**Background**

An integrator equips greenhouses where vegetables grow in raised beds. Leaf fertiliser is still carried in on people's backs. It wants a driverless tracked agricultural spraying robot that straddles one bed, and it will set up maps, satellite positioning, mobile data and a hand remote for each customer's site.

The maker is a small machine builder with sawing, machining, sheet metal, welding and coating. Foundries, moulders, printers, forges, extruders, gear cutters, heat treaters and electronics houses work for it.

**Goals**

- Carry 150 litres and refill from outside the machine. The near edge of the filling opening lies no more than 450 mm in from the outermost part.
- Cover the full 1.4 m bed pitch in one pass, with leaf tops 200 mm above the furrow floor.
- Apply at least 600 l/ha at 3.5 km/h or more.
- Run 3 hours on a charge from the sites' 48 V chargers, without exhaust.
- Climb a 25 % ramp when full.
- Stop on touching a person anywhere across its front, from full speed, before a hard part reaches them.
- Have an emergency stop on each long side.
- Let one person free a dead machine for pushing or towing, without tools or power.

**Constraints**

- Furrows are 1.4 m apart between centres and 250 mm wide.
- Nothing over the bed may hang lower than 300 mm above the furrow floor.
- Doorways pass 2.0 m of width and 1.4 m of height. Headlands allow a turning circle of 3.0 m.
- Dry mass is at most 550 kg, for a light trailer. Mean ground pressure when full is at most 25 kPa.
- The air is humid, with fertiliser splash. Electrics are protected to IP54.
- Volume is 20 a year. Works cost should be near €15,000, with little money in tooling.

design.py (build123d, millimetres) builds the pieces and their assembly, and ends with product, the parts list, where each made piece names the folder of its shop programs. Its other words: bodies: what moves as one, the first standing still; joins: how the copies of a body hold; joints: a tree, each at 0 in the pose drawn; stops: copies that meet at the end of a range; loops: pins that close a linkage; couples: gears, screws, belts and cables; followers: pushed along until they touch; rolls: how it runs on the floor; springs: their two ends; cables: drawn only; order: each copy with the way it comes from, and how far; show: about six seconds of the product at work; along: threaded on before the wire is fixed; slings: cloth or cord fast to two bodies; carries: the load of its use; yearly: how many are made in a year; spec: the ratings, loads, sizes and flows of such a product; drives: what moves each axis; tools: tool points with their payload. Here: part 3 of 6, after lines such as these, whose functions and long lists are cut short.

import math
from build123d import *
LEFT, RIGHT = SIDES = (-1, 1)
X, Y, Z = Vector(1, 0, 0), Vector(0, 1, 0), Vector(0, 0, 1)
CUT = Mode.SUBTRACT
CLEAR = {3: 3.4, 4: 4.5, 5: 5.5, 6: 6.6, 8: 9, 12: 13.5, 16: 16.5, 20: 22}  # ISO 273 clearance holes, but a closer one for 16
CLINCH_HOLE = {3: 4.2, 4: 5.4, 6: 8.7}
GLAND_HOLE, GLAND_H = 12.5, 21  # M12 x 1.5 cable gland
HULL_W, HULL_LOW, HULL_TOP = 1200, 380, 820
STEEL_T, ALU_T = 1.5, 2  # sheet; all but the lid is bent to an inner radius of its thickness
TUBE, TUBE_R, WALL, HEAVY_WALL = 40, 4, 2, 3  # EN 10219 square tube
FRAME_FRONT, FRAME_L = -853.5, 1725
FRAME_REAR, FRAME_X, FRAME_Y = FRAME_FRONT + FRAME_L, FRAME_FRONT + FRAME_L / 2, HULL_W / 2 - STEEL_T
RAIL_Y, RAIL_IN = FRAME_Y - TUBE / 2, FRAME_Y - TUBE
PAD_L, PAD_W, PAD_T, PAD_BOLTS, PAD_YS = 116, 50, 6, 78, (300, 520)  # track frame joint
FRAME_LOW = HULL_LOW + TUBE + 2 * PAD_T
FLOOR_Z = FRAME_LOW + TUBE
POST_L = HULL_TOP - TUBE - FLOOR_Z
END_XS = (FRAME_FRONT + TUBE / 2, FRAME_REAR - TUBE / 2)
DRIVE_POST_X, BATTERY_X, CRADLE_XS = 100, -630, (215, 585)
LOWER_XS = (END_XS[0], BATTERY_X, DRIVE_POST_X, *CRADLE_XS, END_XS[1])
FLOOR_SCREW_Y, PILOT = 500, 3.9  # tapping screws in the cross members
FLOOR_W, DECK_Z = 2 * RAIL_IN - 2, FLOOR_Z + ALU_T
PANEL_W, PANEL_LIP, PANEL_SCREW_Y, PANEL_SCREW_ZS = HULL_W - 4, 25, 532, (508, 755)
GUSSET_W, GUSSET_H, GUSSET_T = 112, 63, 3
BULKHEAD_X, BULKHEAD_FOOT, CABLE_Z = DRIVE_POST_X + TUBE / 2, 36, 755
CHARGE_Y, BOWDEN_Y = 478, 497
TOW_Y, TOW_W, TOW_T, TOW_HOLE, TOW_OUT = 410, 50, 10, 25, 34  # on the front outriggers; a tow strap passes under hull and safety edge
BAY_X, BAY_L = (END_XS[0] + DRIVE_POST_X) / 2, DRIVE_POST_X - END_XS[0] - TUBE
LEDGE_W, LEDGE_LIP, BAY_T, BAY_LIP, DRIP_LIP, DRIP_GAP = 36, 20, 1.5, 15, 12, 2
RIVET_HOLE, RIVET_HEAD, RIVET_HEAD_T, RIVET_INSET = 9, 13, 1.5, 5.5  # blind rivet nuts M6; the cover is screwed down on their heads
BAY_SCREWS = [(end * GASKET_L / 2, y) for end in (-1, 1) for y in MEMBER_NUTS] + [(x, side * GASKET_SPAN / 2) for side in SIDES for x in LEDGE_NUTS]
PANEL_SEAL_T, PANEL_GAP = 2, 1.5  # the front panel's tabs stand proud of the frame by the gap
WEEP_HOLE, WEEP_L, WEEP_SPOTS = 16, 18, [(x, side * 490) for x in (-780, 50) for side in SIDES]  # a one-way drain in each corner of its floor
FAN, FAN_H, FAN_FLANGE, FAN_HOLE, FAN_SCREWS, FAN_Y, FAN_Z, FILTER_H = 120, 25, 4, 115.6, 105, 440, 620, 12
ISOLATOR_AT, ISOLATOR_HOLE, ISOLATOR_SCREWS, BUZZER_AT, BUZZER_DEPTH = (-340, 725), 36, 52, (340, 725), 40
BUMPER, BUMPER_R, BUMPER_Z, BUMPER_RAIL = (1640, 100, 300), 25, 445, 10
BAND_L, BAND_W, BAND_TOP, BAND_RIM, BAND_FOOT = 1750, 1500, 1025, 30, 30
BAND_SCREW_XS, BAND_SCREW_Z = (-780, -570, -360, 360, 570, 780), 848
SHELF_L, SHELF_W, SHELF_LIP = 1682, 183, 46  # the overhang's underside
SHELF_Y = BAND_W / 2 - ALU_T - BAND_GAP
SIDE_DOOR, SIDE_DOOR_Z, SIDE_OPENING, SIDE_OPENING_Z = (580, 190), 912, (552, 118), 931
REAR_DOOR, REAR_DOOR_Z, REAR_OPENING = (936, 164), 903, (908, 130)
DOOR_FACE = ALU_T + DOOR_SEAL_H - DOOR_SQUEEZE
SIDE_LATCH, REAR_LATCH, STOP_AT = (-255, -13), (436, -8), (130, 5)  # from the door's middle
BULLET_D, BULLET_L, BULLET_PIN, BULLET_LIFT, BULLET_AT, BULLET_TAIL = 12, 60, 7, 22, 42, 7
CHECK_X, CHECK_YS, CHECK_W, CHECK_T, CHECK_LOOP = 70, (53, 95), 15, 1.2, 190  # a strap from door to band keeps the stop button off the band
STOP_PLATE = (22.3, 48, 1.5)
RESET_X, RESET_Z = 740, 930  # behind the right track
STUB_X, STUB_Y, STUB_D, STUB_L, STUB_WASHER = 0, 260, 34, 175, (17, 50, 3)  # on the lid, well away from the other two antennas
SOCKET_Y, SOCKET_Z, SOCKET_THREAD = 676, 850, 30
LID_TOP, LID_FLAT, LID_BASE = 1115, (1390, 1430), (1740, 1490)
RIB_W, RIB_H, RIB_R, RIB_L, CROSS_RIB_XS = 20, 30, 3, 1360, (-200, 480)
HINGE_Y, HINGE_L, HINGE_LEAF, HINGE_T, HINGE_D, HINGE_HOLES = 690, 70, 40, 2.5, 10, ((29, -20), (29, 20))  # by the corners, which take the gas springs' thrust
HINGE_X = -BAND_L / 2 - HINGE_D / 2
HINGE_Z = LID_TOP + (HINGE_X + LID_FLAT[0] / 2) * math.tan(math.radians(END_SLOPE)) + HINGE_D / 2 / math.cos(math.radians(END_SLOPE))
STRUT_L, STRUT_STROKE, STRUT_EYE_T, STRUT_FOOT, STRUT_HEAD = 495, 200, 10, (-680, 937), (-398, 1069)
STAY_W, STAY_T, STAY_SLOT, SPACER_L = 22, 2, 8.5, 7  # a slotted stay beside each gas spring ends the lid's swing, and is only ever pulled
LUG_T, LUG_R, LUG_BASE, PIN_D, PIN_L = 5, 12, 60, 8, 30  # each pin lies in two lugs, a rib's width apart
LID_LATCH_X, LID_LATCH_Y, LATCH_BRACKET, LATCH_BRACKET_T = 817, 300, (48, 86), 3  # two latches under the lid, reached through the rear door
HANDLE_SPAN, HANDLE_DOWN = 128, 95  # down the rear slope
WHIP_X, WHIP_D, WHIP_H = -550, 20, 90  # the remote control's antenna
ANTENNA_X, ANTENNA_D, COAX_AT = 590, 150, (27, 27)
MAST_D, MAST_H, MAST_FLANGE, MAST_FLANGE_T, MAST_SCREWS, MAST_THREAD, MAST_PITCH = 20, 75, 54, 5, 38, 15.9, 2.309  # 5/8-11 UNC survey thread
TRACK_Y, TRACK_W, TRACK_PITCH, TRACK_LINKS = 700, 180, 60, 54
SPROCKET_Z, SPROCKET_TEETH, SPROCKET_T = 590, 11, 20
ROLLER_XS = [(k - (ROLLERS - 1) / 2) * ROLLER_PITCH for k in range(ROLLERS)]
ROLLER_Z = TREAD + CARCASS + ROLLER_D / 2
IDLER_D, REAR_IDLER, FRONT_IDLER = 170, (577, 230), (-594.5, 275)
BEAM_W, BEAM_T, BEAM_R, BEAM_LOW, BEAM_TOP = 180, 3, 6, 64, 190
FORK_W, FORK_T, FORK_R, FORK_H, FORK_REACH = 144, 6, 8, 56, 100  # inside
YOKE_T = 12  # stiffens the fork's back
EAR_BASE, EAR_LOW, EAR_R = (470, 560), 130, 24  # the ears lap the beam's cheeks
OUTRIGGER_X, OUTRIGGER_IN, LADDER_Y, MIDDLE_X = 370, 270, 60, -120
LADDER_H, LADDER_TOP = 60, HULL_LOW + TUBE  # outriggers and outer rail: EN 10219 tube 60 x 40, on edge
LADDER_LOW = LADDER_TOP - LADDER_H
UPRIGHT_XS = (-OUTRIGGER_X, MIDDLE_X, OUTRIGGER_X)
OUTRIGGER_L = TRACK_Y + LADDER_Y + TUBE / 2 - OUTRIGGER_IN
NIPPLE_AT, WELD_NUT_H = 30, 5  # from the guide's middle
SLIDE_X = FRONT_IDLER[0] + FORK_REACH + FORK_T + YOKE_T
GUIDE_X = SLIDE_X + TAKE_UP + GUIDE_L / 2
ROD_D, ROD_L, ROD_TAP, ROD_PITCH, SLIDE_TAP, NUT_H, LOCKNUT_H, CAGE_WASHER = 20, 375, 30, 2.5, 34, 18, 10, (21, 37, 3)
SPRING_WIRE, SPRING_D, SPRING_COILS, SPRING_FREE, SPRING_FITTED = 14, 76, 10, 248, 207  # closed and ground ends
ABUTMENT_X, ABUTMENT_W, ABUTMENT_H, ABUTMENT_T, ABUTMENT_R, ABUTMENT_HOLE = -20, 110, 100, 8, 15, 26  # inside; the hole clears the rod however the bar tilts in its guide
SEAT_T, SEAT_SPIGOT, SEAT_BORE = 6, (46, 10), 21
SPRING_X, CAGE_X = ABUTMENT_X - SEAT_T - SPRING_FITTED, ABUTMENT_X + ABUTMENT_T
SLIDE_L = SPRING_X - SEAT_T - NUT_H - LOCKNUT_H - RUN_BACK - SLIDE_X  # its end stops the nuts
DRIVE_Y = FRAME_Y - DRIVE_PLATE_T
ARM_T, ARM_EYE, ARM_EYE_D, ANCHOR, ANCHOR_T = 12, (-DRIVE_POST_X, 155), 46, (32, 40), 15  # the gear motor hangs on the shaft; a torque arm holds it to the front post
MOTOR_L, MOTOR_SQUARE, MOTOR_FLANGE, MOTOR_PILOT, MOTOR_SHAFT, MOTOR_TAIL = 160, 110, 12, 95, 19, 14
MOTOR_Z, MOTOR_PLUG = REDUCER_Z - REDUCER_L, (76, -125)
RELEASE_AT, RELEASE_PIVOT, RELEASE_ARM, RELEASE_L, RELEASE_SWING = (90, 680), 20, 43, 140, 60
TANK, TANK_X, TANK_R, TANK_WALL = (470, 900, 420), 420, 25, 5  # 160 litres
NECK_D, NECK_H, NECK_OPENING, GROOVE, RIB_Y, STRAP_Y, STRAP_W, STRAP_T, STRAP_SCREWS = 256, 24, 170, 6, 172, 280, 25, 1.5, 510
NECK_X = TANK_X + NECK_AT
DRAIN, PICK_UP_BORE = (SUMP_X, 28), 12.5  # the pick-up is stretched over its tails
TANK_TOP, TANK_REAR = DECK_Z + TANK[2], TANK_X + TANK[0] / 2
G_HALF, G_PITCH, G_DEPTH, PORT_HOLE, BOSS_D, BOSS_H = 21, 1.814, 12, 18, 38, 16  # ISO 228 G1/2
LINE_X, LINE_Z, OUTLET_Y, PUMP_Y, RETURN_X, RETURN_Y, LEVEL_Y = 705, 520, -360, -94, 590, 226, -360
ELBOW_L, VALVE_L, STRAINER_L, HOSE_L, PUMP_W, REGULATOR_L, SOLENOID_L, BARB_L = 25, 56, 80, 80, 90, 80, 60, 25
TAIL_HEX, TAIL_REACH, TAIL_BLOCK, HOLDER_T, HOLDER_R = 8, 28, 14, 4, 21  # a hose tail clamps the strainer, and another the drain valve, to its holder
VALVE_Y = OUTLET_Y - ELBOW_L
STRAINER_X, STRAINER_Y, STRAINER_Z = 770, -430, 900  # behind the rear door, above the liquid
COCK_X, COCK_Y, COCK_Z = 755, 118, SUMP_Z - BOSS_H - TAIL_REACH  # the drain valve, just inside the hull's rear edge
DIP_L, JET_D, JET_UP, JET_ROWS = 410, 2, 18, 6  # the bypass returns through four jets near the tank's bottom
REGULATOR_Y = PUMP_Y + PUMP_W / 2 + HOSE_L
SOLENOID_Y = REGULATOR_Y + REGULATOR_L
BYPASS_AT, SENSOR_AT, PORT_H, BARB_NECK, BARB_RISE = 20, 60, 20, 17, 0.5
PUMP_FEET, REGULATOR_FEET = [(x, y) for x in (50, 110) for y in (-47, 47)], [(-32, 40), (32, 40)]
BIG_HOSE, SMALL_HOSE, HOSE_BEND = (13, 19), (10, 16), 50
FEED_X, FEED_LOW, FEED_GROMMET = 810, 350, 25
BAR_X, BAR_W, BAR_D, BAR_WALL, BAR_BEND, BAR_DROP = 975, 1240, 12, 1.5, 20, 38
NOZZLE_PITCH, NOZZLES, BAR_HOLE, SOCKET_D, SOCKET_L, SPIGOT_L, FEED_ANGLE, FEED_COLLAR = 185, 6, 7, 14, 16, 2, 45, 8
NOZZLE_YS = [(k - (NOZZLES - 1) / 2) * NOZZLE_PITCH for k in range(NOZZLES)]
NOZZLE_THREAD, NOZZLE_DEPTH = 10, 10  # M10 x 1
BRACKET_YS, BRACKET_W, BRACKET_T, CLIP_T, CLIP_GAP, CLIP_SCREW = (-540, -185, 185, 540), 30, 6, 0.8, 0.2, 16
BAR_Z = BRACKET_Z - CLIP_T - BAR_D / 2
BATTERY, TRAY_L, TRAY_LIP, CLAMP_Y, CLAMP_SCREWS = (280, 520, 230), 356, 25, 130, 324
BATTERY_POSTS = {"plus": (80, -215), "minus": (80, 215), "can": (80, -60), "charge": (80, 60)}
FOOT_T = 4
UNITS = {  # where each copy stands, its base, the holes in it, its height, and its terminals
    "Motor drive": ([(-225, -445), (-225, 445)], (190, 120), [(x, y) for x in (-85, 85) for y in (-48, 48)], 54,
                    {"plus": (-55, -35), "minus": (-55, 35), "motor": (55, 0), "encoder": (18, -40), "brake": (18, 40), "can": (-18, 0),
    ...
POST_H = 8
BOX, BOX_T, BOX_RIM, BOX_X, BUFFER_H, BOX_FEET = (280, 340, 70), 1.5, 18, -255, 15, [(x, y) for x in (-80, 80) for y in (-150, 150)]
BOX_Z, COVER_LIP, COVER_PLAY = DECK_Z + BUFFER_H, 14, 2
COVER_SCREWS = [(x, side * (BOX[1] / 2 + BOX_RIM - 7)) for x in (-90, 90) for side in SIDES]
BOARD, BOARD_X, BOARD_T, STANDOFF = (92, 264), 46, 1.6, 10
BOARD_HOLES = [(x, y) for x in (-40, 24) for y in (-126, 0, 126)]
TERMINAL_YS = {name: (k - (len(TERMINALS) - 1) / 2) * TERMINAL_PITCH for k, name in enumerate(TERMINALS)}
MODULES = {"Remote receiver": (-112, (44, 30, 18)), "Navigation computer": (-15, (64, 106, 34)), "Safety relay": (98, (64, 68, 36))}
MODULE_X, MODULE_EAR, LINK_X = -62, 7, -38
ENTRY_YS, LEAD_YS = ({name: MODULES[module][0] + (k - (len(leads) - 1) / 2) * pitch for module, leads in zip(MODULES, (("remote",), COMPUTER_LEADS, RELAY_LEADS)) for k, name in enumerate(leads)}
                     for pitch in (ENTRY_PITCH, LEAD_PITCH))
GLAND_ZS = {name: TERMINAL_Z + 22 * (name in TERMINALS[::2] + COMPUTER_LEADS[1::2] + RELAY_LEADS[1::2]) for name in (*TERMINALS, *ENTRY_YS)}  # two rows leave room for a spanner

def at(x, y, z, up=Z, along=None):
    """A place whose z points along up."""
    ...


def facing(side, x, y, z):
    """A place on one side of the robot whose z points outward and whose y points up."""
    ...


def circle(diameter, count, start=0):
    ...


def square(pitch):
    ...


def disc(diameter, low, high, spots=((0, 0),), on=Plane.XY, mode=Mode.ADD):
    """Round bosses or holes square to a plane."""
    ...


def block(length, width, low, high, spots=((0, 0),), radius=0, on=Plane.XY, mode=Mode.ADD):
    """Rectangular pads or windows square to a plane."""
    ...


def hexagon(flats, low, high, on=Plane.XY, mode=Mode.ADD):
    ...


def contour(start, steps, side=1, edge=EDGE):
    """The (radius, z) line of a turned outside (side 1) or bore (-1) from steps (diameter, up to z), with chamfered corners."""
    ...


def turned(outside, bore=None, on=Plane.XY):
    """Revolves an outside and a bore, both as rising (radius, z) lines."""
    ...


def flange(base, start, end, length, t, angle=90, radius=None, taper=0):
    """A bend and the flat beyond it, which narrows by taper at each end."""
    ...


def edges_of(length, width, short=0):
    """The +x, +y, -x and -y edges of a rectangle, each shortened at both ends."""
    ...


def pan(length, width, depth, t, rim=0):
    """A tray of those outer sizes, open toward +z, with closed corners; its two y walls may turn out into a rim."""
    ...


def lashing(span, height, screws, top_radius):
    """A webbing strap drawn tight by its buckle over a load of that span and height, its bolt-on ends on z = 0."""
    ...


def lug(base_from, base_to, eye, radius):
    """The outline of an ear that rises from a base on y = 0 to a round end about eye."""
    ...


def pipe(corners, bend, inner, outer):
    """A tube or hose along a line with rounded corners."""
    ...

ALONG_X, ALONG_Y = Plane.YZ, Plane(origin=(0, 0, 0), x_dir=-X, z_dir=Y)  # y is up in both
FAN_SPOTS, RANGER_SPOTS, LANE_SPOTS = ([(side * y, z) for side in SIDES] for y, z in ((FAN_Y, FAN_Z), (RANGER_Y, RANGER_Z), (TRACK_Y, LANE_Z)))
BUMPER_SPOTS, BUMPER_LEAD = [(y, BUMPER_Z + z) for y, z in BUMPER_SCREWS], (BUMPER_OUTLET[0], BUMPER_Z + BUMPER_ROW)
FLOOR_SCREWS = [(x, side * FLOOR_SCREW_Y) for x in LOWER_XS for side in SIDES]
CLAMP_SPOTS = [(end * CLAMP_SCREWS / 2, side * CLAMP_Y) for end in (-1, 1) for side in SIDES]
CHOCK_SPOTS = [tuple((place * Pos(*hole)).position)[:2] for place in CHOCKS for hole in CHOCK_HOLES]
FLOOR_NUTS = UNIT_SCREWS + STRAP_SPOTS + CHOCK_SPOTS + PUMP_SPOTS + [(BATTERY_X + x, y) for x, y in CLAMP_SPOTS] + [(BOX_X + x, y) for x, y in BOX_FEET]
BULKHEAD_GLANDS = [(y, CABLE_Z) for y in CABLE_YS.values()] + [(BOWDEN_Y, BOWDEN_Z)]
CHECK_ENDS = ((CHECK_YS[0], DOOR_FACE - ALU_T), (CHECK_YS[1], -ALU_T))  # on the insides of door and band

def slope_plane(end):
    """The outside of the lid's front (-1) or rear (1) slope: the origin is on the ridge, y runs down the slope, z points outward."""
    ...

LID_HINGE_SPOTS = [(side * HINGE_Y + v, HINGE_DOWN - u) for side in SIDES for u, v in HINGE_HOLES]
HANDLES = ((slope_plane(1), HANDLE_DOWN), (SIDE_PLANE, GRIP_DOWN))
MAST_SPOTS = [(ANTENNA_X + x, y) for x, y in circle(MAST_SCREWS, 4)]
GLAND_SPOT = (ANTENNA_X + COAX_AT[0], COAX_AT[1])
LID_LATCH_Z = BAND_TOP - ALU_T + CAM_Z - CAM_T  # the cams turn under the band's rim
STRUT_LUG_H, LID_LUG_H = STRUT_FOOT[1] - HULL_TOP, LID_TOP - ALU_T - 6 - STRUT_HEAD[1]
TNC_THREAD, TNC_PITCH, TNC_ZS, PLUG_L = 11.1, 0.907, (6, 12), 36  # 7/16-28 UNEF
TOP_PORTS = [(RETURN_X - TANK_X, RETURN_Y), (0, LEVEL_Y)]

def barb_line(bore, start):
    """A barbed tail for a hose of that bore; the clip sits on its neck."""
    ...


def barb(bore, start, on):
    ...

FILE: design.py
def make_strainer():
    bowl = Plane((0, STRAINER_L / 2, 0), x_dir=X, z_dir=-Z)
    with BuildPart() as strainer:  # its bowl hangs down
        disc(30, 0, STRAINER_L, on=ALONG_Y)
        turned(contour(-16, [(52, 22), (46, 70)], edge=3), on=bowl)
        disc(38, -9, 66, on=bowl, mode=CUT)
        disc(BIG_HOSE[0], 0, STRAINER_L, on=ALONG_Y, mode=CUT)
        for start in (0, STRAINER_L - G_DEPTH - 1):
            disc(G_HALF, start, start + G_DEPTH + 1, on=ALONG_Y, mode=CUT)
    return strainer.part


def pipe_holder(x, z, member_z):
    """An arm from the front of a rear cross member, whose middle is the origin, to an eye for a G1/2 thread."""
    eye = (z - member_z, FRAME_REAR - TUBE - x)
    extrude(lug(TUBE_R - TUBE / 2, TUBE / 2 - TUBE_R, eye, HOLDER_R), amount=HOLDER_T, dir=Z)
    disc(G_HALF + 0.6, 0, HOLDER_T, [eye], mode=CUT)


def make_strainer_holder():
    with BuildPart() as holder:
        pipe_holder(STRAINER_X, STRAINER_Z, HULL_TOP - TUBE / 2)
    return holder.part


def make_drain_holder():
    with BuildPart() as holder:
        pipe_holder(COCK_X, COCK_Z, FLOOR_Z - TUBE / 2)
    return holder.part


def make_elbow_tail():
    corner = Plane((0, 0, TAIL_REACH), x_dir=Y, z_dir=X)
    with BuildPart() as elbow:  # its barb points along x
        disc(G_HALF, -G_DEPTH, 0)
        hexagon(24, 0, TAIL_HEX)
        disc(20, TAIL_HEX, TAIL_REACH)
        block(22, 22, -11, TAIL_BLOCK, radius=4, on=corner)
        barb(BIG_HOSE[0], TAIL_BLOCK, corner)
        disc(BIG_HOSE[0], -G_DEPTH, TAIL_REACH + 6, mode=CUT)
        disc(BIG_HOSE[0] - 3, 0, TAIL_BLOCK + BARB_L, on=corner, mode=CUT)
    return elbow.part


PUMP_FOOT_T, PUMP_LEAD = 12, (140, 0, 38)


def make_pump():
    low = DECK_Z - LINE_Z
    with BuildPart() as pump:  # its ports lie on the y axis
        block(PUMP_W, 84, -22, 26, radius=14, on=ALONG_X)
        block(40, 50, -40, -22, radius=5, on=ALONG_X)  # pressure switch
        turned(contour(26, [(2 * PUMP_LEAD[2], 152)], edge=4), on=ALONG_X)
        block(84, 114, low + 8, low + PUMP_FOOT_T, [(80, 0)], radius=8)
        disc(18, low, low + 8, PUMP_FEET)  # rubber feet
        for port in (ALONG_Y, Plane((0, 0, 0), z_dir=-Y)):
            barb(BIG_HOSE[0], PUMP_W / 2, port)
        disc(BIG_HOSE[0] - 3, -PUMP_W, PUMP_W, on=ALONG_Y, mode=CUT)
        disc(CLEAR[6], low, low + PUMP_FOOT_T, PUMP_FEET, mode=CUT)
    return pump.part


def make_regulator():
    low, bypass, sensor = DECK_Z - LINE_Z, Plane((0, BYPASS_AT, 0)), Plane((0, SENSOR_AT, 0))
    with BuildPart() as regulator:
        block(36, REGULATOR_L, low, PORT_H, [(0, REGULATOR_L / 2)], radius=3)
        block(84, 24, low, low + FOOT_T, [(0, REGULATOR_L / 2)], radius=4)
        turned(contour(18, [(24, 50), (38, 72)], edge=2), on=Plane((0, BYPASS_AT, 0), x_dir=Y, z_dir=X))  # spring dome and knob
        barb(BIG_HOSE[0], 0, Plane((0, 0, 0), z_dir=-Y))
        barb(SMALL_HOSE[0], PORT_H, bypass)
        disc(BIG_HOSE[0] - 3, -BARB_L, REGULATOR_L, on=ALONG_Y, mode=CUT)
        disc(G_HALF, REGULATOR_L - G_DEPTH - 1, REGULATOR_L, on=ALONG_Y, mode=CUT)
        disc(SMALL_HOSE[0] - 3, 0, PORT_H + BARB_L, on=bypass, mode=CUT)
        disc(4, 0, PORT_H, on=sensor, mode=CUT)
        disc(NOZZLE_THREAD, PORT_H - 10, PORT_H, on=sensor, mode=CUT)
        disc(CLEAR[6], low, low + FOOT_T, REGULATOR_FEET, mode=CUT)
    return regulator.part


COIL_TOP, SENSOR_H = 62, 48


def make_solenoid_valve():
    with BuildPart() as valve:
        block(32, SOLENOID_L, -16, 18, [(0, SOLENOID_L / 2)], radius=4)
        block(34, 38, 18, COIL_TOP, [(0, SOLENOID_L / 2)], radius=6)
        disc(G_HALF, -G_DEPTH, 0, on=ALONG_Y)
        barb(SMALL_HOSE[0], SOLENOID_L, ALONG_Y)
        disc(SMALL_HOSE[0] - 3, -G_DEPTH, SOLENOID_L + BARB_L, on=ALONG_Y, mode=CUT)
    return valve.part


def make_sensor(thread, depth):
    with BuildPart() as sensor:
        disc(thread, -depth, 0)
        hexagon(thread + 9, 0, 8)
        turned(contour(8, [(thread + 8, SENSOR_H - 10), (12, SENSOR_H)]))
    return sensor.part


def make_hose_tail(hose):
    with BuildPart() as tail:
        disc(G_HALF, -G_DEPTH, 0)
        hexagon(27, 0, TAIL_HEX)
        barb(hose[0], TAIL_HEX, Plane.XY)
        disc(hose[0] - 3, -G_DEPTH, TAIL_HEX + BARB_L, mode=CUT)
    return tail.part


JETS = ((JET_UP, ALONG_Y), (JET_UP + JET_ROWS, ALONG_X))


def make_dip_tube():
    with BuildPart() as lance:  # its foot lies on z = 0
        disc(BAR_D, 0, DIP_L)
        disc(BAR_D - 2 * BAR_WALL, 0, DIP_L, mode=CUT)
        disc(NOZZLE_THREAD, 0, NOZZLE_DEPTH, mode=CUT)
        for z, way in JETS:
            disc(JET_D, -BAR_D, BAR_D, [(0, z)], way, CUT)
    return lance.part


def make_dip_plug():
    with BuildPart() as plug:
        turned(contour(-8, [(NOZZLE_THREAD, 0)]))
        hexagon(5, -4, 0, mode=CUT)
    return plug.part


def hose_between(*corners):
    """A suction or drain hose, drawn from its first corner."""
    pipe([tuple(Vector(c) - Vector(corners[0])) for c in corners], HOSE_BEND, *BIG_HOSE)


SUCTION_ENDS = ((LINE_X, VALVE_Y - VALVE_L - TAIL_HEX, LINE_Z), (STRAINER_X, STRAINER_Y - TAIL_HEX, STRAINER_Z))
STRAINED_ENDS = ((STRAINER_X, STRAINER_Y + STRAINER_L + HOLDER_T + TAIL_HEX, STRAINER_Z), (LINE_X, PUMP_Y - PUMP_W / 2, LINE_Z))
DRAIN_ENDS = ((DRAIN[0] + TAIL_BLOCK, DRAIN[1], COCK_Z), (COCK_X, COCK_Y - HOLDER_T - TAIL_HEX, COCK_Z))
HOSE_LEAD = BARB_L + HOSE_BEND + 5


def make_suction_hose():
    start, end = SUCTION_ENDS
    with BuildPart() as hose:
        hose_between(start, (LINE_X, start[1] - HOSE_LEAD, LINE_Z), (STRAINER_X, start[1] - HOSE_LEAD, STRAINER_Z), end)
    return hose.part


def make_strainer_hose():
    start, end = STRAINED_ENDS
    with BuildPart() as hose:
        hose_between(start, (STRAINER_X, start[1] + HOSE_LEAD, STRAINER_Z), (LINE_X, start[1] + HOSE_LEAD, LINE_Z), end)
    return hose.part


def make_drain_hose():
    with BuildPart() as hose:
        hose_between(DRAIN_ENDS[0], (COCK_X, DRAIN[1], COCK_Z), DRAIN_ENDS[1])
    return hose.part


def make_pump_hose():
    with BuildPart() as hose:
        disc(BIG_HOSE[1], 0, HOSE_L)
        disc(BIG_HOSE[0], 0, HOSE_L, mode=CUT)
    return hose.part


RETURN_Z = TANK_TOP + BOSS_H + TAIL_HEX


def make_bypass_hose():
    reach, rise = (RETURN_X - LINE_X, RETURN_Y - REGULATOR_Y - BYPASS_AT), RETURN_Z - LINE_Z - PORT_H
    with BuildPart() as hose:
        pipe([(0, 0, 0), (0, 0, rise + HOSE_LEAD), (*reach, rise + HOSE_LEAD), (*reach, rise)], HOSE_BEND, *SMALL_HOSE)
    return hose.part


FEED_WAY = Vector(-math.cos(math.radians(FEED_ANGLE)), 0, -math.sin(math.radians(FEED_ANGLE)))
FEED_END = Vector(BAR_X, 0, BAR_Z) + FEED_WAY * (BAR_D / 2 + FEED_COLLAR)
FEED_START = Vector(LINE_X, SOLENOID_Y + SOLENOID_L, LINE_Z)


def make_feed_hose():
    turn, knee = FEED_START.Y + 85, BAR_X - (BAR_Z - FEED_LOW) / math.tan(math.radians(FEED_ANGLE))
    corners = [FEED_START, (LINE_X, turn, LINE_Z), (FEED_X, turn, LINE_Z), (FEED_X, 0, LINE_Z + 20), (FEED_X, 0, FEED_LOW), (knee, 0, FEED_LOW), FEED_END]
    with BuildPart() as hose:
        pipe([tuple(Vector(c) - FEED_START) for c in corners], HOSE_BEND, *SMALL_HOSE)
    return hose.part


def make_hose_clip(hose):
    with BuildPart() as clip:
        disc(hose[1] + 1.4, -4.5, 4.5)
        block(7, 14, -4.5, 4.5, [(hose[1] / 2 + 3.5, 0)])
        disc(hose[1], -4.5, 4.5, mode=CUT)
    return clip.part


def make_nozzle_bar():
    half = BAR_W / 2
    with BuildPart() as bar:
        pipe([(0, -half, -BAR_DROP), (0, -half, 0), (0, half, 0), (0, half, -BAR_DROP)], BAR_BEND, BAR_D - 2 * BAR_WALL, BAR_D)
        disc(BAR_HOLE, -BAR_D, 0, [(0, y) for y in NOZZLE_YS], mode=CUT)
        disc(BAR_HOLE, 0, BAR_D, on=Plane((0, 0, 0), z_dir=FEED_WAY), mode=CUT)
        disc(NOZZLE_THREAD, -BAR_DROP, NOZZLE_DEPTH + 2 - BAR_DROP, [(0, side * half) for side in SIDES], mode=CUT)
    return bar.part


SOCKET = contour(-SPIGOT_L, [(BAR_HOLE - 0.1, 0), (SOCKET_D, SOCKET_L)], edge=0.3)
SOCKET_BORE = 4


def make_nozzle_socket():
    with BuildPart() as socket:
        turned(SOCKET)
        disc(SOCKET_BORE, -SPIGOT_L, SOCKET_L, mode=CUT)
        disc(NOZZLE_THREAD - 1, SOCKET_L - NOZZLE_DEPTH - 3, SOCKET_L, mode=CUT)
        disc(NOZZLE_THREAD, SOCKET_L - NOZZLE_DEPTH - 1, SOCKET_L, mode=CUT)
    return socket.part


FEED_TAIL = contour(-SPIGOT_L, [(BAR_HOLE - 0.1, 0), (SOCKET_D, FEED_COLLAR)], edge=0.3) + barb_line(SMALL_HOSE[0], FEED_COLLAR)
FEED_BORE = 5


def make_feed_tail():
    with BuildPart() as tail:
        turned(FEED_TAIL)
        disc(FEED_BORE, -SPIGOT_L, FEED_COLLAR + BARB_L, mode=CUT)
    return tail.part


def make_nozzle():
    with BuildPart() as nozzle:  # the spring and ball of its anti-drip check lie in the body, and are not drawn
        disc(NOZZLE_THREAD, -NOZZLE_DEPTH, 0)
        hexagon(14, 0, 5)
        turned([(6, 5), (6, 12), (3.5, 15)])
        disc(5, -NOZZLE_DEPTH, 12, mode=CUT)
        disc(1.5, 12, 15, mode=CUT)
    return nozzle.part


def make_bar_bracket():
    root, tip = FRAME_REAR - TUBE + TUBE_R - BAR_X + CLIP_SCREW, CLIP_SCREW + BAR_D / 2
    with BuildPart() as bracket:  # a flat under the rear cross member; the clip's screw is the origin
        block(tip - root, BRACKET_W, 0, BRACKET_T, [((tip + root) / 2, 0)], radius=6)
        disc(6, 0, BRACKET_T, mode=CUT)
    return bracket.part


def make_bar_clip():
    with BuildPart() as clip:
        disc(BAR_D + 2 * CLIP_T, -7.5, 7.5, on=ALONG_Y)
        block(CLIP_SCREW + 8, 15, -BAR_D / 2 - CLIP_T, CLIP_T + CLIP_GAP - BAR_D / 2, [(-CLIP_SCREW / 2 - 4, 0)])
        disc(BAR_D, -7.5, 7.5, on=ALONG_Y, mode=CUT)
        block(CLIP_SCREW + 8, 15, -BAR_D / 2, CLIP_GAP - BAR_D / 2, [(-CLIP_SCREW / 2 - 4, 0)], mode=CUT)  # the screw draws the legs together
        disc(CLEAR[6], -BAR_D, 0, [(-CLIP_SCREW, 0)], mode=CUT)
    return clip.part


# ---------------------------------------------------------------- electrics

def make_battery():
    with BuildPart() as battery:
        block(*BATTERY[:2], 0, BATTERY[2])
        fillet(battery.edges(), 4)
        disc(22, BATTERY[2], BATTERY[2] + POST_H, list(BATTERY_POSTS.values()))
        for side in SIDES:  # carrying handles
            block(120, 14, BATTERY[2], BATTERY[2] + 34, [(-40, side * 220)], radius=4)
            block(96, 14, BATTERY[2], BATTERY[2] + 26, [(-40, side * 220)], mode=CUT)
    return battery.part


def make_battery_tray():
    width = BATTERY[1] + 1 - 2 * ALU_T  # its lips hold the battery sideways, with 0.5 of play a side
    with BuildPart() as tray:
        block(TRAY_L, width, 0, ALU_T)
        for start, end in edges_of(TRAY_L, width)[1::2]:
            flange(Plane.XY, start, end, TRAY_LIP - 2 * ALU_T, ALU_T)
        disc(CLEAR[6], 0, ALU_T, CLAMP_SPOTS + [(x - BATTERY_X, y) for x, y in CHOCK_SPOTS[-4:]], mode=CUT)
    return tray.part


def make_battery_strap():
    with BuildPart() as strap:
        lashing(BATTERY[0], BATTERY[2], CLAMP_SCREWS, 4)
    return strap.part


def unit_base(name, body, radius=3):
    """A bought unit on its mounting foot, with its terminals on top."""
    _, base, holes, height, terminals = UNITS[name]
    block(*base, 0, FOOT_T, radius=4)
    block(*body, FOOT_T, height, radius=radius)
    for key, spot in terminals.items():
        disc(22 if key == "motor" else 12, height, height + POST_H, [spot])
    disc(CLEAR[6], 0, FOOT_T, holes, mode=CUT)


def make_motor_drive():
    with BuildPart() as drive:
        unit_base("Motor drive", (150, 116))
        block(5, 6, FOOT_T, 44, [(12 * k, side * 56) for k in range(-5, 6) for side in SIDES], mode=CUT)  # cooling fins
    return drive.part


def make_main_fuse():
    with BuildPart() as holder:
        unit_base("Main fuse", (34, 90))
    return holder.part


def make_branch_fuse():
    with BuildPart() as holder:
        unit_base("Branch fuse", (40, 70))
    return holder.part

def make_brake_fuse():
    with BuildPart() as holder:
        unit_base("Brake fuse", (26, 70))
    return holder.part


def make_contactor():
    with BuildPart() as contactor:
        unit_base("Contactor", (58, 60), 26)
    return contactor.part


def make_bus_bar():
    with BuildPart() as bar:
        unit_base("Bus bar", (28, 122))
    return bar.part


def make_converter():
    with BuildPart() as converter:
        unit_base("Converter", (76, 100))
        block(6, 5, FOOT_T, 36, [(side * 36, 10 * k) for k in range(-4, 5) for side in SIDES], mode=CUT)  # cooling fins
    return converter.part


ISOLATOR_POSTS, ISOLATOR_DEPTH = circle(36, 2), 40


def make_isolator_body():
    with BuildPart() as body:
        block(68, 68, -ISOLATOR_DEPTH, 0, radius=6)
        disc(ISOLATOR_HOLE - 1, 0, 8)
        disc(12, -ISOLATOR_DEPTH - POST_H, -ISOLATOR_DEPTH, ISOLATOR_POSTS)
        disc(12.2, -10, 8, mode=CUT)
        disc(20.2, -10, -6, mode=CUT)
        disc(4, -12, 0, square(ISOLATOR_SCREWS), mode=CUT)
    return body.part


def make_isolator_knob():
    with BuildPart() as knob:
        disc(20, -9.8, -6.2)
        disc(12, -6.2, 8.2)
        disc(34, 8.2, 16)
        block(10, 30, 16, 32, radius=4)
    return knob.part


MODULE_SPOTS = [(MODULE_X, y + side * (size[1] / 2 + MODULE_EAR)) for y, size in MODULES.values() for side in SIDES]
STANDOFF_SPOTS = [(BOARD_X + x, y) for x, y in BOARD_HOLES]


def make_control_box():
    with BuildPart() as box:
        pan(*BOX, BOX_T, BOX_RIM)
        disc(CLEAR[6], 0, BOX_T, BOX_FEET, mode=CUT)
        disc(CLINCH_HOLE[3], 0, BOX_T, STANDOFF_SPOTS, mode=CUT)
        disc(CLINCH_HOLE[4], 0, BOX_T, MODULE_SPOTS, mode=CUT)
        disc(CLINCH_HOLE[4], BOX[2] - BOX_T, BOX[2], COVER_SCREWS, mode=CUT)
        for end, ys in ((1, TERMINAL_YS), (-1, ENTRY_YS)):
            disc(GLAND_HOLE, end * (BOX[0] / 2 - BOX_T), end * BOX[0] / 2, [(y, GLAND_ZS[name]) for name, y in ys.items()], ALONG_X, CUT)
    return box.part


def make_control_cover():
    flat = (BOX[0] + 2 * COVER_PLAY - 2 * BOX_T, BOX[1] + 2 * BOX_RIM)
    with BuildPart() as cover:  # it lies on the box's rims, with a drip lip over each row of glands
        block(*flat, 0, BOX_T)
        for start, end in edges_of(*flat)[::2]:
            flange(Plane.XY, start, end, COVER_LIP - 2 * BOX_T, BOX_T)
        disc(CLEAR[4], 0, BOX_T, COVER_SCREWS, mode=CUT)
    return cover.part


def make_vehicle_board():
    with BuildPart() as board:
        block(*BOARD, 0, BOARD_T)
        disc(3.2, 0, BOARD_T, BOARD_HOLES, mode=CUT)
    return board.part


def make_module(name):
    length, width, height = MODULES[name][1]
    with BuildPart() as module:
        block(length - 16, width + 4 * MODULE_EAR - 4, 0, 2, radius=3)
        block(length, width, 0, height, radius=3)
        block(10, 16, height, height + 3, [(length / 2 - 10, 0)])  # keyed socket of its lead to the vehicle board
        disc(CLEAR[4], 0, 2, [(0, side * (width / 2 + MODULE_EAR)) for side in SIDES], mode=CUT)
    return module.part


def make_rubber_buffer():
    with BuildPart() as buffer:
        disc(20, 0, BUFFER_H)
        disc(6, -8, 0)
        disc(6, BUFFER_H - 8, BUFFER_H, mode=CUT)
    return buffer.part


def make_cable_gland(thread=12, flats=15, height=GLAND_H, bore=7.4):
    r, body = thread / 2, flats / 2
    with BuildPart() as gland:  # with its sealing ring and dome nut
        turned([(r - 0.7, -7), (r, -6.3), (r, 0), (body, 0), (body, 1), (body - 0.3, 1), (body - 0.3, height - 6), (bore / 2 + 1, height)])
        hexagon(flats, 1, 5)
        hexagon(flats, 6, height - 8)
        disc(bore, -7, height, mode=CUT)
    return gland.part


def grommet_line(hole):
    """The barb and neck of a rubber piece that snaps into the floor, whose top lies on z = 0."""
    r = hole / 2
    return [(r - 0.5, -ALU_T - 2.5), (r + 0.7, -ALU_T - 0.5), (r + 0.7, -ALU_T), (r, -ALU_T), (r, 0), (r + 2, 0)]


def make_hose_grommet():
    with BuildPart() as grommet:
        turned([*grommet_line(FEED_GROMMET), (FEED_GROMMET / 2 + 2, 2)], contour(-ALU_T - 2.5, [(SMALL_HOSE[1] + 1, 2)], -1))
    return grommet.part


def make_bay_drain():
    r, rim = WEEP_HOLE / 2, 0.8
    with BuildPart() as valve:  # its lips are drawn round
        turned([(1.5, -WEEP_L), *grommet_line(WEEP_HOLE), (r + 2, rim)], [(0.4, -WEEP_L), (r - 2, -ALU_T - 2.5), (r - 2, rim)])
    return valve.part


# ---------------------------------------------------------------- standard parts

def make_cap_screw(d, length):
    with BuildPart() as screw:
        turned(contour(-length, [(d, 0), ({3: 5.5, 4: 7, 5: 8.5, 6: 10, 8: 13}[d], d)], edge=d / 10))
        hexagon({3: 2.5, 4: 3, 5: 4, 6: 5, 8: 6}[d], 0.45 * d, d, mode=CUT)
    return screw.part


def make_button_screw(d, length):
    head, height = {4: 7.6, 5: 9.5, 6: 10.5, 8: 14}[d] / 2, 0.55 * d
    with BuildPart() as screw:
        turned([(0.4 * d, -length), (d / 2, d / 10 - length), (d / 2, 0), (head, 0), (head, 0.15 * height), (0.85 * head, 0.6 * height), (0.45 * head, height)])
        hexagon({4: 2.5, 5: 3, 6: 4, 8: 5}[d], 0.4 * height, height, mode=CUT)
    return screw.part


def make_tapping_screw():
    with BuildPart() as screw:
        turned([(0.5, -13), (2.4, -9.2), (2.4, 0), (4.5, 0), (4.5, 2.3), (3, 4)])
        block(4, 1, 2, 4, mode=CUT)
        block(1, 4, 2, 4, mode=CUT)
    return screw.part


def make_flange_bolt(length):
    with BuildPart() as bolt:
        turned([(5.2, -length), (6, 0.8 - length), (6, 0), (13, 0), (13, 1.8), (8, 4)])
        hexagon(16, 1.8, 11.5)
    return bolt.part


def make_hold_down_screw():
    with BuildPart() as screw:
        turned([(2.5, -12), (3, -11.5), (3, 0), (7, 0), (7, 1.1), (4.5, 2.2)])
        hexagon(10, 1.1, 6.5)
    return screw.part


def make_flange_nut(d):
    rim, rim_t, flats, height = {6: (14.2, 1.1, 10, 6), 12: (26, 1.8, 18, 12)}[d]
    with BuildPart() as nut:  # DIN 6923
        turned([(rim / 2, 0), (rim / 2, rim_t), (flats / 2, height / 3)])
        hexagon(flats, rim_t, height)
        disc(d, 0, height, mode=CUT)
    return nut.part


def make_nut(d, flats, height):
    with BuildPart() as nut:
        hexagon(flats, 0, height)
        disc(d, 0, height, mode=CUT)
    return nut.part


def make_lock_nut(d):
    flats, metal, height = {4: (7, 3.2, 5), 5: (8, 4.7, 6.2), 6: (10, 5.2, 7)}[d]
    with BuildPart() as nut:  # ISO 10511, with its nylon collar
        hexagon(flats, 0, metal)
        turned([(0.47 * flats, metal), (0.4 * flats, height)])
        disc(d, 0, height, mode=CUT)
    return nut.part


def make_clinch_nut(d):
    body, height = {4: (7.9, 2), 6: (11, 4)}[d]
    with BuildPart() as nut:
        disc(body, 0, height)
        disc(CLINCH_HOLE[d], -0.9, 0)
        disc(d, -0.9, height, mode=CUT)
    return nut.part


def make_rivet_nut():
    with BuildPart() as nut:  # drawn before its neck folds behind the sheet
        turned([(RIVET_HOLE / 2 - 0.4, -14), (RIVET_HOLE / 2, -13.6), (RIVET_HOLE / 2, 0), (RIVET_HEAD / 2, 0), (RIVET_HEAD / 2, RIVET_HEAD_T)],
               [(3, -14), (3, -7.5), (3.6, -7.5), (3.6, RIVET_HEAD_T)])
    return nut.part


def make_weld_stud():
    with BuildPart() as stud:
        turned([(3.25, 0), (3.25, 1), (2.25, 1), (2.25, 2), (2.5, 2), (2.5, 9.5), (2, 10)])
    return stud.part


def make_grease_nipple():
    with BuildPart() as nipple:
        turned([(2.4, -5.5), (3, -4.9), (3, 3), (2.45, 4.4), (2.45, 5.8), (3.25, 6.8), (3.25, 7.9), (1.6, 10.5)])
        hexagon(7, 0, 3)
        disc(2.5, -5.5, 3, mode=CUT)
    return nipple.part


def make_standoff():
    with BuildPart() as standoff:
        disc(CLINCH_HOLE[3], 0, STANDOFF)
        disc(3, 0, STANDOFF, mode=CUT)
    return standoff.part


def make_stud(d, length):
    with BuildPart() as stud:
        turned(contour(-length, [(d, 0)], edge=0.6))
    return stud.part


def make_key(size):
    with BuildPart() as key:
        with BuildSketch():
            SlotOverall(size[2], size[0])
        extrude(amount=size[1])
    return key.part


def make_ring(bore, outside, width):
    with BuildPart() as ring:
        turned(contour(0, [(outside, width)], edge=0.3), contour(0, [(bore, width)], -1, 0.3))
    return ring.part


def make_circlip(bore, groove, thickness):
    with BuildPart() as clip:
        disc(groove, 0, thickness)
        disc(0.87 * bore, 0, thickness, [(0, -0.02 * bore)], mode=CUT)
        block(0.15 * bore, bore / 2, 0, thickness, [(0, -bore / 2)], mode=CUT)
    return clip.part


def make_shaft_seal(bore, outside, width):
    with BuildPart() as seal:
        turned([(outside / 2 - 0.5, 0), (outside / 2, 1), (outside / 2, width)],
               [(outside / 2 - 2, 0), (outside / 2 - 2, width - 2), (bore / 2 + 3, width - 2), (bore / 2 + 2, 1), (bore / 2, 2), (bore / 2 + 1, width - 2), (bore / 2, width)])
    return seal.part


# ---------------------------------------------------------------- where the copies stand

FLIP = Rot(0, 180, 0)
ENDS = (-1, 1)


def over(base, spots, z=0, flip=False):
    return [base * Pos(x, y, z) * (FLIP if flip else Pos()) for x, y in spots]


def on_floor(spots, height=0, flip=False):
    return over(Pos(0, 0, DECK_Z), spots, height, flip)


def on_drives(z, spots=((0, 0),), flip=False):
    return [place for side in SIDES for place in over(facing(side, 0, DRIVE_Y, SPROCKET_Z), spots, z, flip)]


def on_arms(z, flip=False):
    return [facing(side, ARM_EYE[0], DRIVE_Y + z, SPROCKET_Z + ARM_EYE[1]) * (FLIP if flip else Pos()) for side in SIDES]


def on_front(spots, z=0, flip=False):
    """Places at (y, z) of the front panel's outside; their z points forward."""
    return [at(PANEL_FACES[0] - z, *spot, -X, -Y) * (FLIP if flip else Pos()) for spot in spots]


def on_tensioners(x, way=X):
    return [at(x, side * TRACK_Y, FRONT_IDLER[1], way) for side in SIDES]


def on_line(y):
    return [Pos(LINE_X, y, LINE_Z)]


WHEEL_SPOTS = {**{f"roller {k + 1}": (x, ROLLER_Z) for k, x in enumerate(ROLLER_XS)}, "front idler": FRONT_IDLER, "rear idler": REAR_IDLER}
WHEELS = [(side, name, facing(side, x, TRACK_Y, z)) for side in SIDES for name, (x, z) in WHEEL_SPOTS.items()]
WHEEL_ENDS = [(name, place * end) for _, name, place in WHEELS for end in (Pos(), FLIP)]
DOORS = [("left", facing(LEFT, 0, BAND_W / 2, SIDE_DOOR_Z), SIDE_DOOR, 1, SIDE_LATCH),
         ("right", facing(RIGHT, 0, BAND_W / 2, SIDE_DOOR_Z), SIDE_DOOR, 1, SIDE_LATCH),
         ("rear", at(BAND_L / 2, 0, REAR_DOOR_Z, X, Y), REAR_DOOR, -1, REAR_LATCH)]
BULLETS = [((wall * Pos(hand * (size[0] / 2 + BULLET_TAIL), end * BULLET_AT, BULLET_TAIL)).position, wall.z_axis.direction, wall.x_axis.direction * hand)
           for _, wall, size, hand, _ in DOORS for end in ENDS]
LATCHES = [wall * Pos(*latch, DOOR_FACE) * Rot(0, 0, 90 + 90 * hand) for _, wall, _, hand, latch in DOORS] + [at(LID_LATCH_X, side * LID_LATCH_Y, LID_LATCH_Z, -Z) for side in SIDES]
STOPS = [wall * Pos(*STOP_AT, DOOR_FACE + STOP_PLATE[2]) for _, wall, *_ in DOORS[:2]]
STUDS = [wall * Pos(CHECK_X, *end) * FLIP for _, wall, *_ in DOORS[:2] for end in CHECK_ENDS]
RESET = facing(RIGHT, RESET_X, BAND_W / 2, RESET_Z)
RELEASE = Pos(*RELEASE_AT, HULL_TOP + STEEL_T)
LID, BOX_AT = Pos(0, 0, LID_TOP), Pos(BOX_X, 0, BOX_Z)
FRONT_SLOPE, GRIPS = LID * slope_plane(-1).location, [LID * slope.location * Pos(0, down) for slope, down in HANDLES]
FRONT_WALL, HINGE_SPOTS = at(-BAND_L / 2, 0, 0, -X, -Y), [(side * HINGE_Y + v, HINGE_Z - u) for side in SIDES for u, v in HINGE_HOLES]
STRUT_WAY = Vector(STRUT_HEAD[0] - STRUT_FOOT[0], 0, STRUT_HEAD[1] - STRUT_FOOT[1]).normalized()
PIN_PLAY = (RIB_W - STRUT_EYE_T - SPACER_L - STAY_T) / 4
STAY_Y = RAIL_Y - RIB_W / 2 + PIN_PLAY + STAY_T / 2
STRUT_Y, STRUT_EYES = RAIL_Y + RIB_W / 2 - PIN_PLAY - STRUT_EYE_T / 2, (STRUT_FOOT, STRUT_HEAD)
STRUT_FEET, STRUT_HEADS = ([at(x, side * STRUT_Y, z, Y, way) for side in SIDES] for (x, z), way in zip(STRUT_EYES, (STRUT_WAY, -STRUT_WAY)))
LUG_YS = [side * RAIL_Y + end * (RIB_W + LUG_T) / 2 for side in SIDES for end in ENDS]
GLANDS = [(at(BULKHEAD_X + ALU_T, y, z, X), ALU_T) for y, z in BULKHEAD_GLANDS] + [(LID * Pos(*GLAND_SPOT), ALU_T)]
GLANDS += [(BOX_AT * at(end * BOX[0] / 2, y, GLAND_ZS[name], X * end), BOX_T) for end, ys in ((1, TERMINAL_YS), (-1, ENTRY_YS)) for name, y in ys.items()]
FAN_HOLES = [(y + u, z + v) for y, z in FAN_SPOTS for u, v in square(FAN_SCREWS)]
PAD_SPOTS = [(end * OUTRIGGER_X, side * y) for side in SIDES for end in ENDS for y in PAD_YS]
PAD_HOLES = [(x + end * PAD_BOLTS / 2, y) for x, y in PAD_SPOTS for end in ENDS]
PANEL_FACES, BRAKE_Z = (FRAME_FRONT - PANEL_GAP - ALU_T, FRAME_REAR + ALU_T), MOTOR_Z - MOTOR_L
ISOLATOR, BAY = on_front([ISOLATOR_AT], -ALU_T)[0], Pos(BAY_X, 0, HULL_TOP)
TOP_BOSSES = [Pos(TANK_X + x, y, TANK_TOP) for x, y in TOP_PORTS]
BYPASS, NECK, DIP = Pos(LINE_X, REGULATOR_Y + BYPASS_AT, LINE_Z + PORT_H), Pos(NECK_X, 0, TANK_TOP + NECK_H), Pos(RETURN_X, RETURN_Y, TANK_TOP + BOSS_H - G_DEPTH - DIP_L)
SHUT_OFF, COCK = at(LINE_X, VALVE_Y, LINE_Z, Z, -X), at(COCK_X, COCK_Y, COCK_Z, -Z, -X)
PUMP_ENDS = ((LINE_X, PUMP_Y + PUMP_W / 2, LINE_Z), (LINE_X, REGULATOR_Y, LINE_Z))
BIG_HOSE_ENDS = [*zip(PUMP_ENDS, (Y, -Y)), *zip(SUCTION_ENDS, (-Y, -Y)), *zip(STRAINED_ENDS, (Y, -Y)), *zip(DRAIN_ENDS, (X, -Y))]  # each with the way into its hose
CLIP_IN = 12

places = {
    "Side rail": [Pos(FRAME_X, side * RAIL_Y, z - TUBE / 2) for z in (FLOOR_Z, HULL_TOP) for side in SIDES],
    "Cross member": [at(x, 0, FLOOR_Z - TUBE / 2, Z, Y) for x in LOWER_XS] + [at(END_XS[1], 0, HULL_TOP - TUBE / 2, -Z, Y)],
    "Bay member": [at(x, 0, HULL_TOP - TUBE / 2, Z, Y * end) for end, x in zip(ENDS, (END_XS[0], DRIVE_POST_X))],
    "Bay ledge": [at(BAY_X, side * RAIL_IN, HULL_TOP, -Z, X * -side) for side in SIDES],
    "Track bearer": [at(end * OUTRIGGER_X, 0, FLOOR_Z - TUBE / 2, -Z, Y) for end in ENDS],
    "Corner post": [at(x, side * RAIL_Y, FLOOR_Z + POST_L / 2, Y * -side, Z) for side in SIDES for x in END_XS],
    "Drive post": [at(end * DRIVE_POST_X, side * RAIL_Y, FLOOR_Z + POST_L / 2, Y * -side, Z) for side in SIDES for end in ENDS],
    "Drive plate": on_drives(0),
    "Joint pad": over(Pos(), PAD_SPOTS, FRAME_LOW - PAD_T) + over(Pos(), PAD_SPOTS, LADDER_TOP),
    "Panel tab": [at(x - end * ALU_T, side * PANEL_SCREW_Y, z, X * -end, Y * side) for side in SIDES for end, x in zip(ENDS, PANEL_FACES) for z in PANEL_SCREW_ZS],
    "Strut lug": [at(STRUT_FOOT[0], y + LUG_T / 2, HULL_TOP, -Y) for y in LUG_YS],
    "Hull side": [at(0, y, HULL_LOW, -Y) for y in (-FRAME_Y, HULL_W / 2)],
    "Shelf": [at(0, -SHELF_Y, HULL_TOP, Z, -X)],
    "Right shelf": [Pos(0, SHELF_Y, HULL_TOP)],
    "Gusset": [place for side in SIDES for place in (at(GUSSET_T - SHELF_L / 2, side * HULL_W / 2, HULL_TOP, X * side, Y * side),
                                                     at(PANEL_FACES[0] + 1, side * HULL_W / 2, FLOOR_Z - TUBE / 2, Z * side, Y * side))],  # under the shelf, and 1 behind the safety edge's rail
    "Front panel": [at(PANEL_FACES[0], 0, HULL_LOW, X, Y)],
    "Panel seal": [at(PANEL_FACES[0] + ALU_T, 0, (FRAME_LOW + HULL_TOP) / 2, X, Y)],
    "Rear panel": [at(PANEL_FACES[1], 0, HULL_LOW, -X, -Y)],
    "Panel screw": [at(x, side * PANEL_SCREW_Y, z, X * end) for end, x in zip(ENDS, PANEL_FACES) for side in SIDES for z in PANEL_SCREW_ZS],
    "Floor": [Pos(0, 0, FLOOR_Z)],
    "Floor nut": on_floor(FLOOR_NUTS, -ALU_T, True),
    "Floor screw": on_floor([spot for spot in FLOOR_SCREWS if spot[0] != DRIVE_POST_X]),
    "Bay drain": on_floor(WEEP_SPOTS),
    "Bulkhead": [Pos(BULKHEAD_X, 0, DECK_Z)],
    "Bulkhead screw": on_floor([spot for spot in FLOOR_SCREWS if spot[0] == DRIVE_POST_X], ALU_T) + [at(BULKHEAD_X + ALU_T, side * FLOOR_SCREW_Y, HULL_TOP - TUBE / 2, X) for side in SIDES],
    "Cable gland": [place for place, _ in GLANDS],
    "Gland nut": [place * Pos(0, 0, -t) * FLIP for place, t in GLANDS],
    "Large cable gland": [at(BULKHEAD_X + ALU_T, CHARGE_Y, CABLE_Z, X)],
    "Large gland nut": [at(BULKHEAD_X, CHARGE_Y, CABLE_Z, -X)],
    "Rivet nut": over(BAY, BAY_SCREWS),
    "Bay cover": [BAY * Pos(0, 0, RIVET_HEAD_T)],
    "Bay gasket": [BAY * Pos(0, 0, RIVET_HEAD_T)],
    "Bay screw": over(BAY, BAY_SCREWS, RIVET_HEAD_T + BAY_T),
    "Safety edge": on_front([(0, BUMPER_Z)]),
    "Edge screw": on_front(BUMPER_SPOTS, -ALU_T, True),
    "Ranger": on_front(RANGER_SPOTS) + over(FRONT_WALL, LANE_SPOTS),
    "Ranger nut": on_front(RANGER_SPOTS, -ALU_T, True) + over(FRONT_WALL, LANE_SPOTS, -ALU_T, True),
    "Buzzer": on_front([BUZZER_AT]),
    "Buzzer nut": on_front([BUZZER_AT], -ALU_T, True),

    "Left band": [at(0, -BAND_W / 2, HULL_TOP, Y, -X)],
    "Right band": [at(0, BAND_W / 2, HULL_TOP, -Y, X)],
    "Front band": [at(-BAND_L / 2, 0, HULL_TOP, X, Y)],
    "Rear band": [at(BAND_L / 2, 0, HULL_TOP, -X, -Y)],
    "Band screw": [facing(side, x, BAND_W / 2, BAND_SCREW_Z) for side in SIDES for x in BAND_SCREW_XS],
    "Band shim": [facing(side, x, SHELF_Y, BAND_SCREW_Z) for side in SIDES for x in BAND_SCREW_XS],
    "Shelf nut": [facing(side, x, SHELF_Y - STEEL_T, BAND_SCREW_Z) * FLIP for side in SIDES for x in BAND_SCREW_XS],
    "Side door": [wall * Pos(0, 0, DOOR_FACE) * FLIP for _, wall, *_ in DOORS[:2]],
    "Rear door": [DOORS[2][1] * Pos(0, 0, DOOR_FACE) * FLIP],
    "Door rib": [DOORS[2][1] * Pos(0, 0, DOOR_FACE - ALU_T - RIB_H / 2)],
    "Side door seal": [wall for _, wall, *_ in DOORS[:2]],
    "Rear door seal": [DOORS[2][1]],
    "Door hinge pin": [at(*spot, Z, outward) for spot, outward, _ in BULLETS],
    "Door hinge cap": [at(*spot, Z, aside) for spot, _, aside in BULLETS],
    "Check strap": [wall * Pos(CHECK_X, 0) for _, wall, *_ in DOORS[:2]],
    "Weld stud": STUDS,
    "Stud washer": [stud * Pos(0, 0, CHECK_T) for stud in STUDS],
    "Stud nut": [stud * Pos(0, 0, CHECK_T + 1) for stud in STUDS],
    "Latch housing": LATCHES,
    "Latch knob": LATCHES,
    "Latch cam": LATCHES[:len(DOORS)],
    "Lid latch cam": LATCHES[len(DOORS):],
    "Latch nut": [place * Pos(0, 0, -ALU_T if k < len(DOORS) else -LATCH_BRACKET_T) * FLIP for k, place in enumerate(LATCHES)],
    "Latch bracket": [Pos(LID_LATCH_X, side * LID_LATCH_Y, LID_LATCH_Z) for side in SIDES],
    "Stop button body": STOPS,
    "Stop button head": STOPS,
    "Stop button contacts": STOPS,
    "Stop button plate": [place * Pos(0, 0, -STOP_PLATE[2]) for place in STOPS],
    "Stop button nut": [place * Pos(0, 0, -STOP_PLATE[2] - ALU_T) * FLIP for place in STOPS],
    "Reset button body": [RESET],
    "Reset button cap": [RESET],
    "Reset button contacts": [RESET],
    "Reset button nut": [RESET * Pos(0, 0, -ALU_T) * FLIP],
    "Data antenna": [LID * Pos(STUB_X, STUB_Y)],
    "Data antenna washer": [LID * Pos(STUB_X, STUB_Y, -ALU_T) * FLIP],
    "Data antenna nut": [LID * Pos(STUB_X, STUB_Y, -ALU_T - STUB_WASHER[2]) * FLIP],
    "Charging socket": [at(BAND_L / 2, SOCKET_Y, SOCKET_Z, X)],
    "Charging socket nut": [at(BAND_L / 2 - ALU_T, SOCKET_Y, SOCKET_Z, -X)],
    "Fan": on_front(FAN_SPOTS[:1], -ALU_T - FAN_H) + on_front(FAN_SPOTS[1:], -ALU_T, True),  # the left one blows into the electrics' bay, the right one out of it
    "Fan nut": on_front(FAN_HOLES, -ALU_T - FAN_FLANGE, True),
    "Fan filter": on_front(FAN_SPOTS),
    "Fan screw": on_front(FAN_HOLES, FILTER_H),
    "Lid": [LID],
    "Lid rib": [Pos(0, side * RAIL_Y, LID_TOP - ALU_T - RIB_H / 2) for side in SIDES],
    "Lid cross rib": [at(x, 0, LID_TOP - ALU_T - RIB_H / 2, Z, Y) for x in CROSS_RIB_XS],
    "Lid lug": [at(STRUT_HEAD[0], y - LUG_T / 2, STRUT_HEAD[1] + LID_LUG_H, Y) for y in LUG_YS],
    "Lid seal": [Pos(0, 0, BAND_TOP)],
    "Lid hinge base": [at(HINGE_X, side * HINGE_Y, HINGE_Z, Y, -Z) for side in SIDES],
    "Lid hinge flap": [at(HINGE_X, side * HINGE_Y, HINGE_Z, Y, -slope_plane(-1).y_dir) for side in SIDES],
    "Hinge screw": over(FRONT_WALL, HINGE_SPOTS, HINGE_T) + over(FRONT_SLOPE, LID_HINGE_SPOTS, HINGE_T),
    "Hinge nut": over(FRONT_WALL, HINGE_SPOTS, -ALU_T, True) + over(FRONT_SLOPE, LID_HINGE_SPOTS, -ALU_T, True),
    "Gas spring rod": STRUT_FEET[:1],
    "Gas spring tube": STRUT_HEADS[:1],
    "Locking gas spring rod": STRUT_FEET[1:],
    "Locking gas spring tube": STRUT_HEADS[1:],
    "Locking tube": STRUT_FEET[1:],
    "Lid stay": [at(STRUT_HEAD[0], side * STAY_Y, STRUT_HEAD[1], Y, -STRUT_WAY) for side in SIDES],
    "Stay spacer": [facing(side, x, STAY_Y + STAY_T / 2 + PIN_PLAY, z) for x, z in STRUT_EYES for side in SIDES],
    "Strut pin": [facing(side, x, RAIL_Y + PIN_L / 2, z) * FLIP for x, z in STRUT_EYES for side in SIDES],
    "Strut pin nut": [facing(side, x, RAIL_Y + PIN_L / 2, z) for x, z in STRUT_EYES for side in SIDES],
    "Lid handle": GRIPS,
    "Handle screw": [place for grip in GRIPS for place in over(grip, circle(HANDLE_SPAN, 2), -ALU_T, True)],
    "Antenna post": [LID * Pos(ANTENNA_X, 0)],
    "Post screw": over(LID, MAST_SPOTS, MAST_FLANGE_T),
    "Post nut": over(LID, MAST_SPOTS, -ALU_T, True),
    "Antenna base": [LID * Pos(ANTENNA_X, 0, MAST_H)],
    "Antenna radome": [LID * Pos(ANTENNA_X, 0, MAST_H + 29)],
    "Antenna plug": [LID * Pos(*GLAND_SPOT, MAST_H + TNC_ZS[0])],
    "Remote antenna": [LID * Pos(WHIP_X, 0)],
    "Remote antenna nut": [LID * Pos(WHIP_X, 0, -ALU_T) * FLIP],

    "Track": [at(0, side * TRACK_Y, 0, -Y) for side in SIDES],
    "Track beam": [Pos(0, side * TRACK_Y, BEAM_TOP) for side in SIDES],
    "Beam web": [at(end * (OUTRIGGER_X + TUBE / 2), side * TRACK_Y, BEAM_TOP - BEAM_T, X * -end, Y * -end) for side in SIDES for end in ENDS],
    "Idler ear": [at(REAR_IDLER[0], side * TRACK_Y + end * (BEAM_W + FORK_T) / 2, EAR_LOW, -Y) for side in SIDES for end in ENDS],
    "Upright": [at(x, side * (TRACK_Y + end * LADDER_Y), (BEAM_TOP + LADDER_LOW) / 2, Y * -side * end, Z) for side in SIDES for end in ENDS for x in UPRIGHT_XS],
    "Outrigger": [at(end * OUTRIGGER_X, side * (OUTRIGGER_IN + OUTRIGGER_L / 2), LADDER_LOW + LADDER_H / 2, Z * -side * end, Y * side) for side in SIDES for end in ENDS],
    "Outer rail": [at(0, side * (TRACK_Y + LADDER_Y), LADDER_LOW + LADDER_H / 2, Z * side) for side in SIDES],
    "Inner rail": [at(0, side * (TRACK_Y - LADDER_Y), LADDER_LOW + TUBE / 2, -Z) for side in SIDES],
    "Tow eye": [Pos(-OUTRIGGER_X - TUBE / 2 - TOW_OUT, side * TOW_Y, LADDER_LOW - TOW_T) for side in SIDES],
    "Guide tube": [at(GUIDE_X, side * TRACK_Y, FRONT_IDLER[1], Y * side) for side in SIDES],
    "Weld nut": [facing(side, GUIDE_X + NIPPLE_AT, TRACK_Y + TUBE / 2, FRONT_IDLER[1]) for side in SIDES],
    "Grease nipple": [facing(side, GUIDE_X + NIPPLE_AT, TRACK_Y + TUBE / 2 + WELD_NUT_H, FRONT_IDLER[1]) for side in SIDES],
    "Guide plate": [at(end * TUBE / 2 - OUTRIGGER_X, side * TRACK_Y, FRONT_IDLER[1], X * end, Y * end) for side in SIDES for end in ENDS],
    "Abutment": on_tensioners(ABUTMENT_X),
    "Joint bolt": over(Pos(), PAD_HOLES, LADDER_TOP, True),
    "Joint nut": over(Pos(), PAD_HOLES, FRAME_LOW),
    "Idler fork": [Pos(FRONT_IDLER[0], side * TRACK_Y, FRONT_IDLER[1]) for side in SIDES],
    "Fork yoke": on_tensioners(SLIDE_X - YOKE_T),
    "Slide bar": [Pos(SLIDE_X, side * TRACK_Y, FRONT_IDLER[1]) for side in SIDES],
    "Tension rod": on_tensioners(SLIDE_X + SLIDE_L - ROD_TAP + ROD_L),
    "Tension spring": on_tensioners(SPRING_X),
    "Spring seat": on_tensioners(SPRING_X - SEAT_T) + on_tensioners(SPRING_X + SPRING_FITTED + SEAT_T, -X),
    "Stop sleeve": on_tensioners(SPRING_X + SEAT_SPIGOT[1]),
    "Tension nut": on_tensioners(SPRING_X - SEAT_T, -X),
    "Tension locknut": on_tensioners(SPRING_X - SEAT_T - NUT_H, -X),
    "Cage washer": on_tensioners(CAGE_X),
    "Cage nut": on_tensioners(CAGE_X + CAGE_WASHER[2]),
    "Cage locknut": on_tensioners(CAGE_X + CAGE_WASHER[2] + NUT_H),
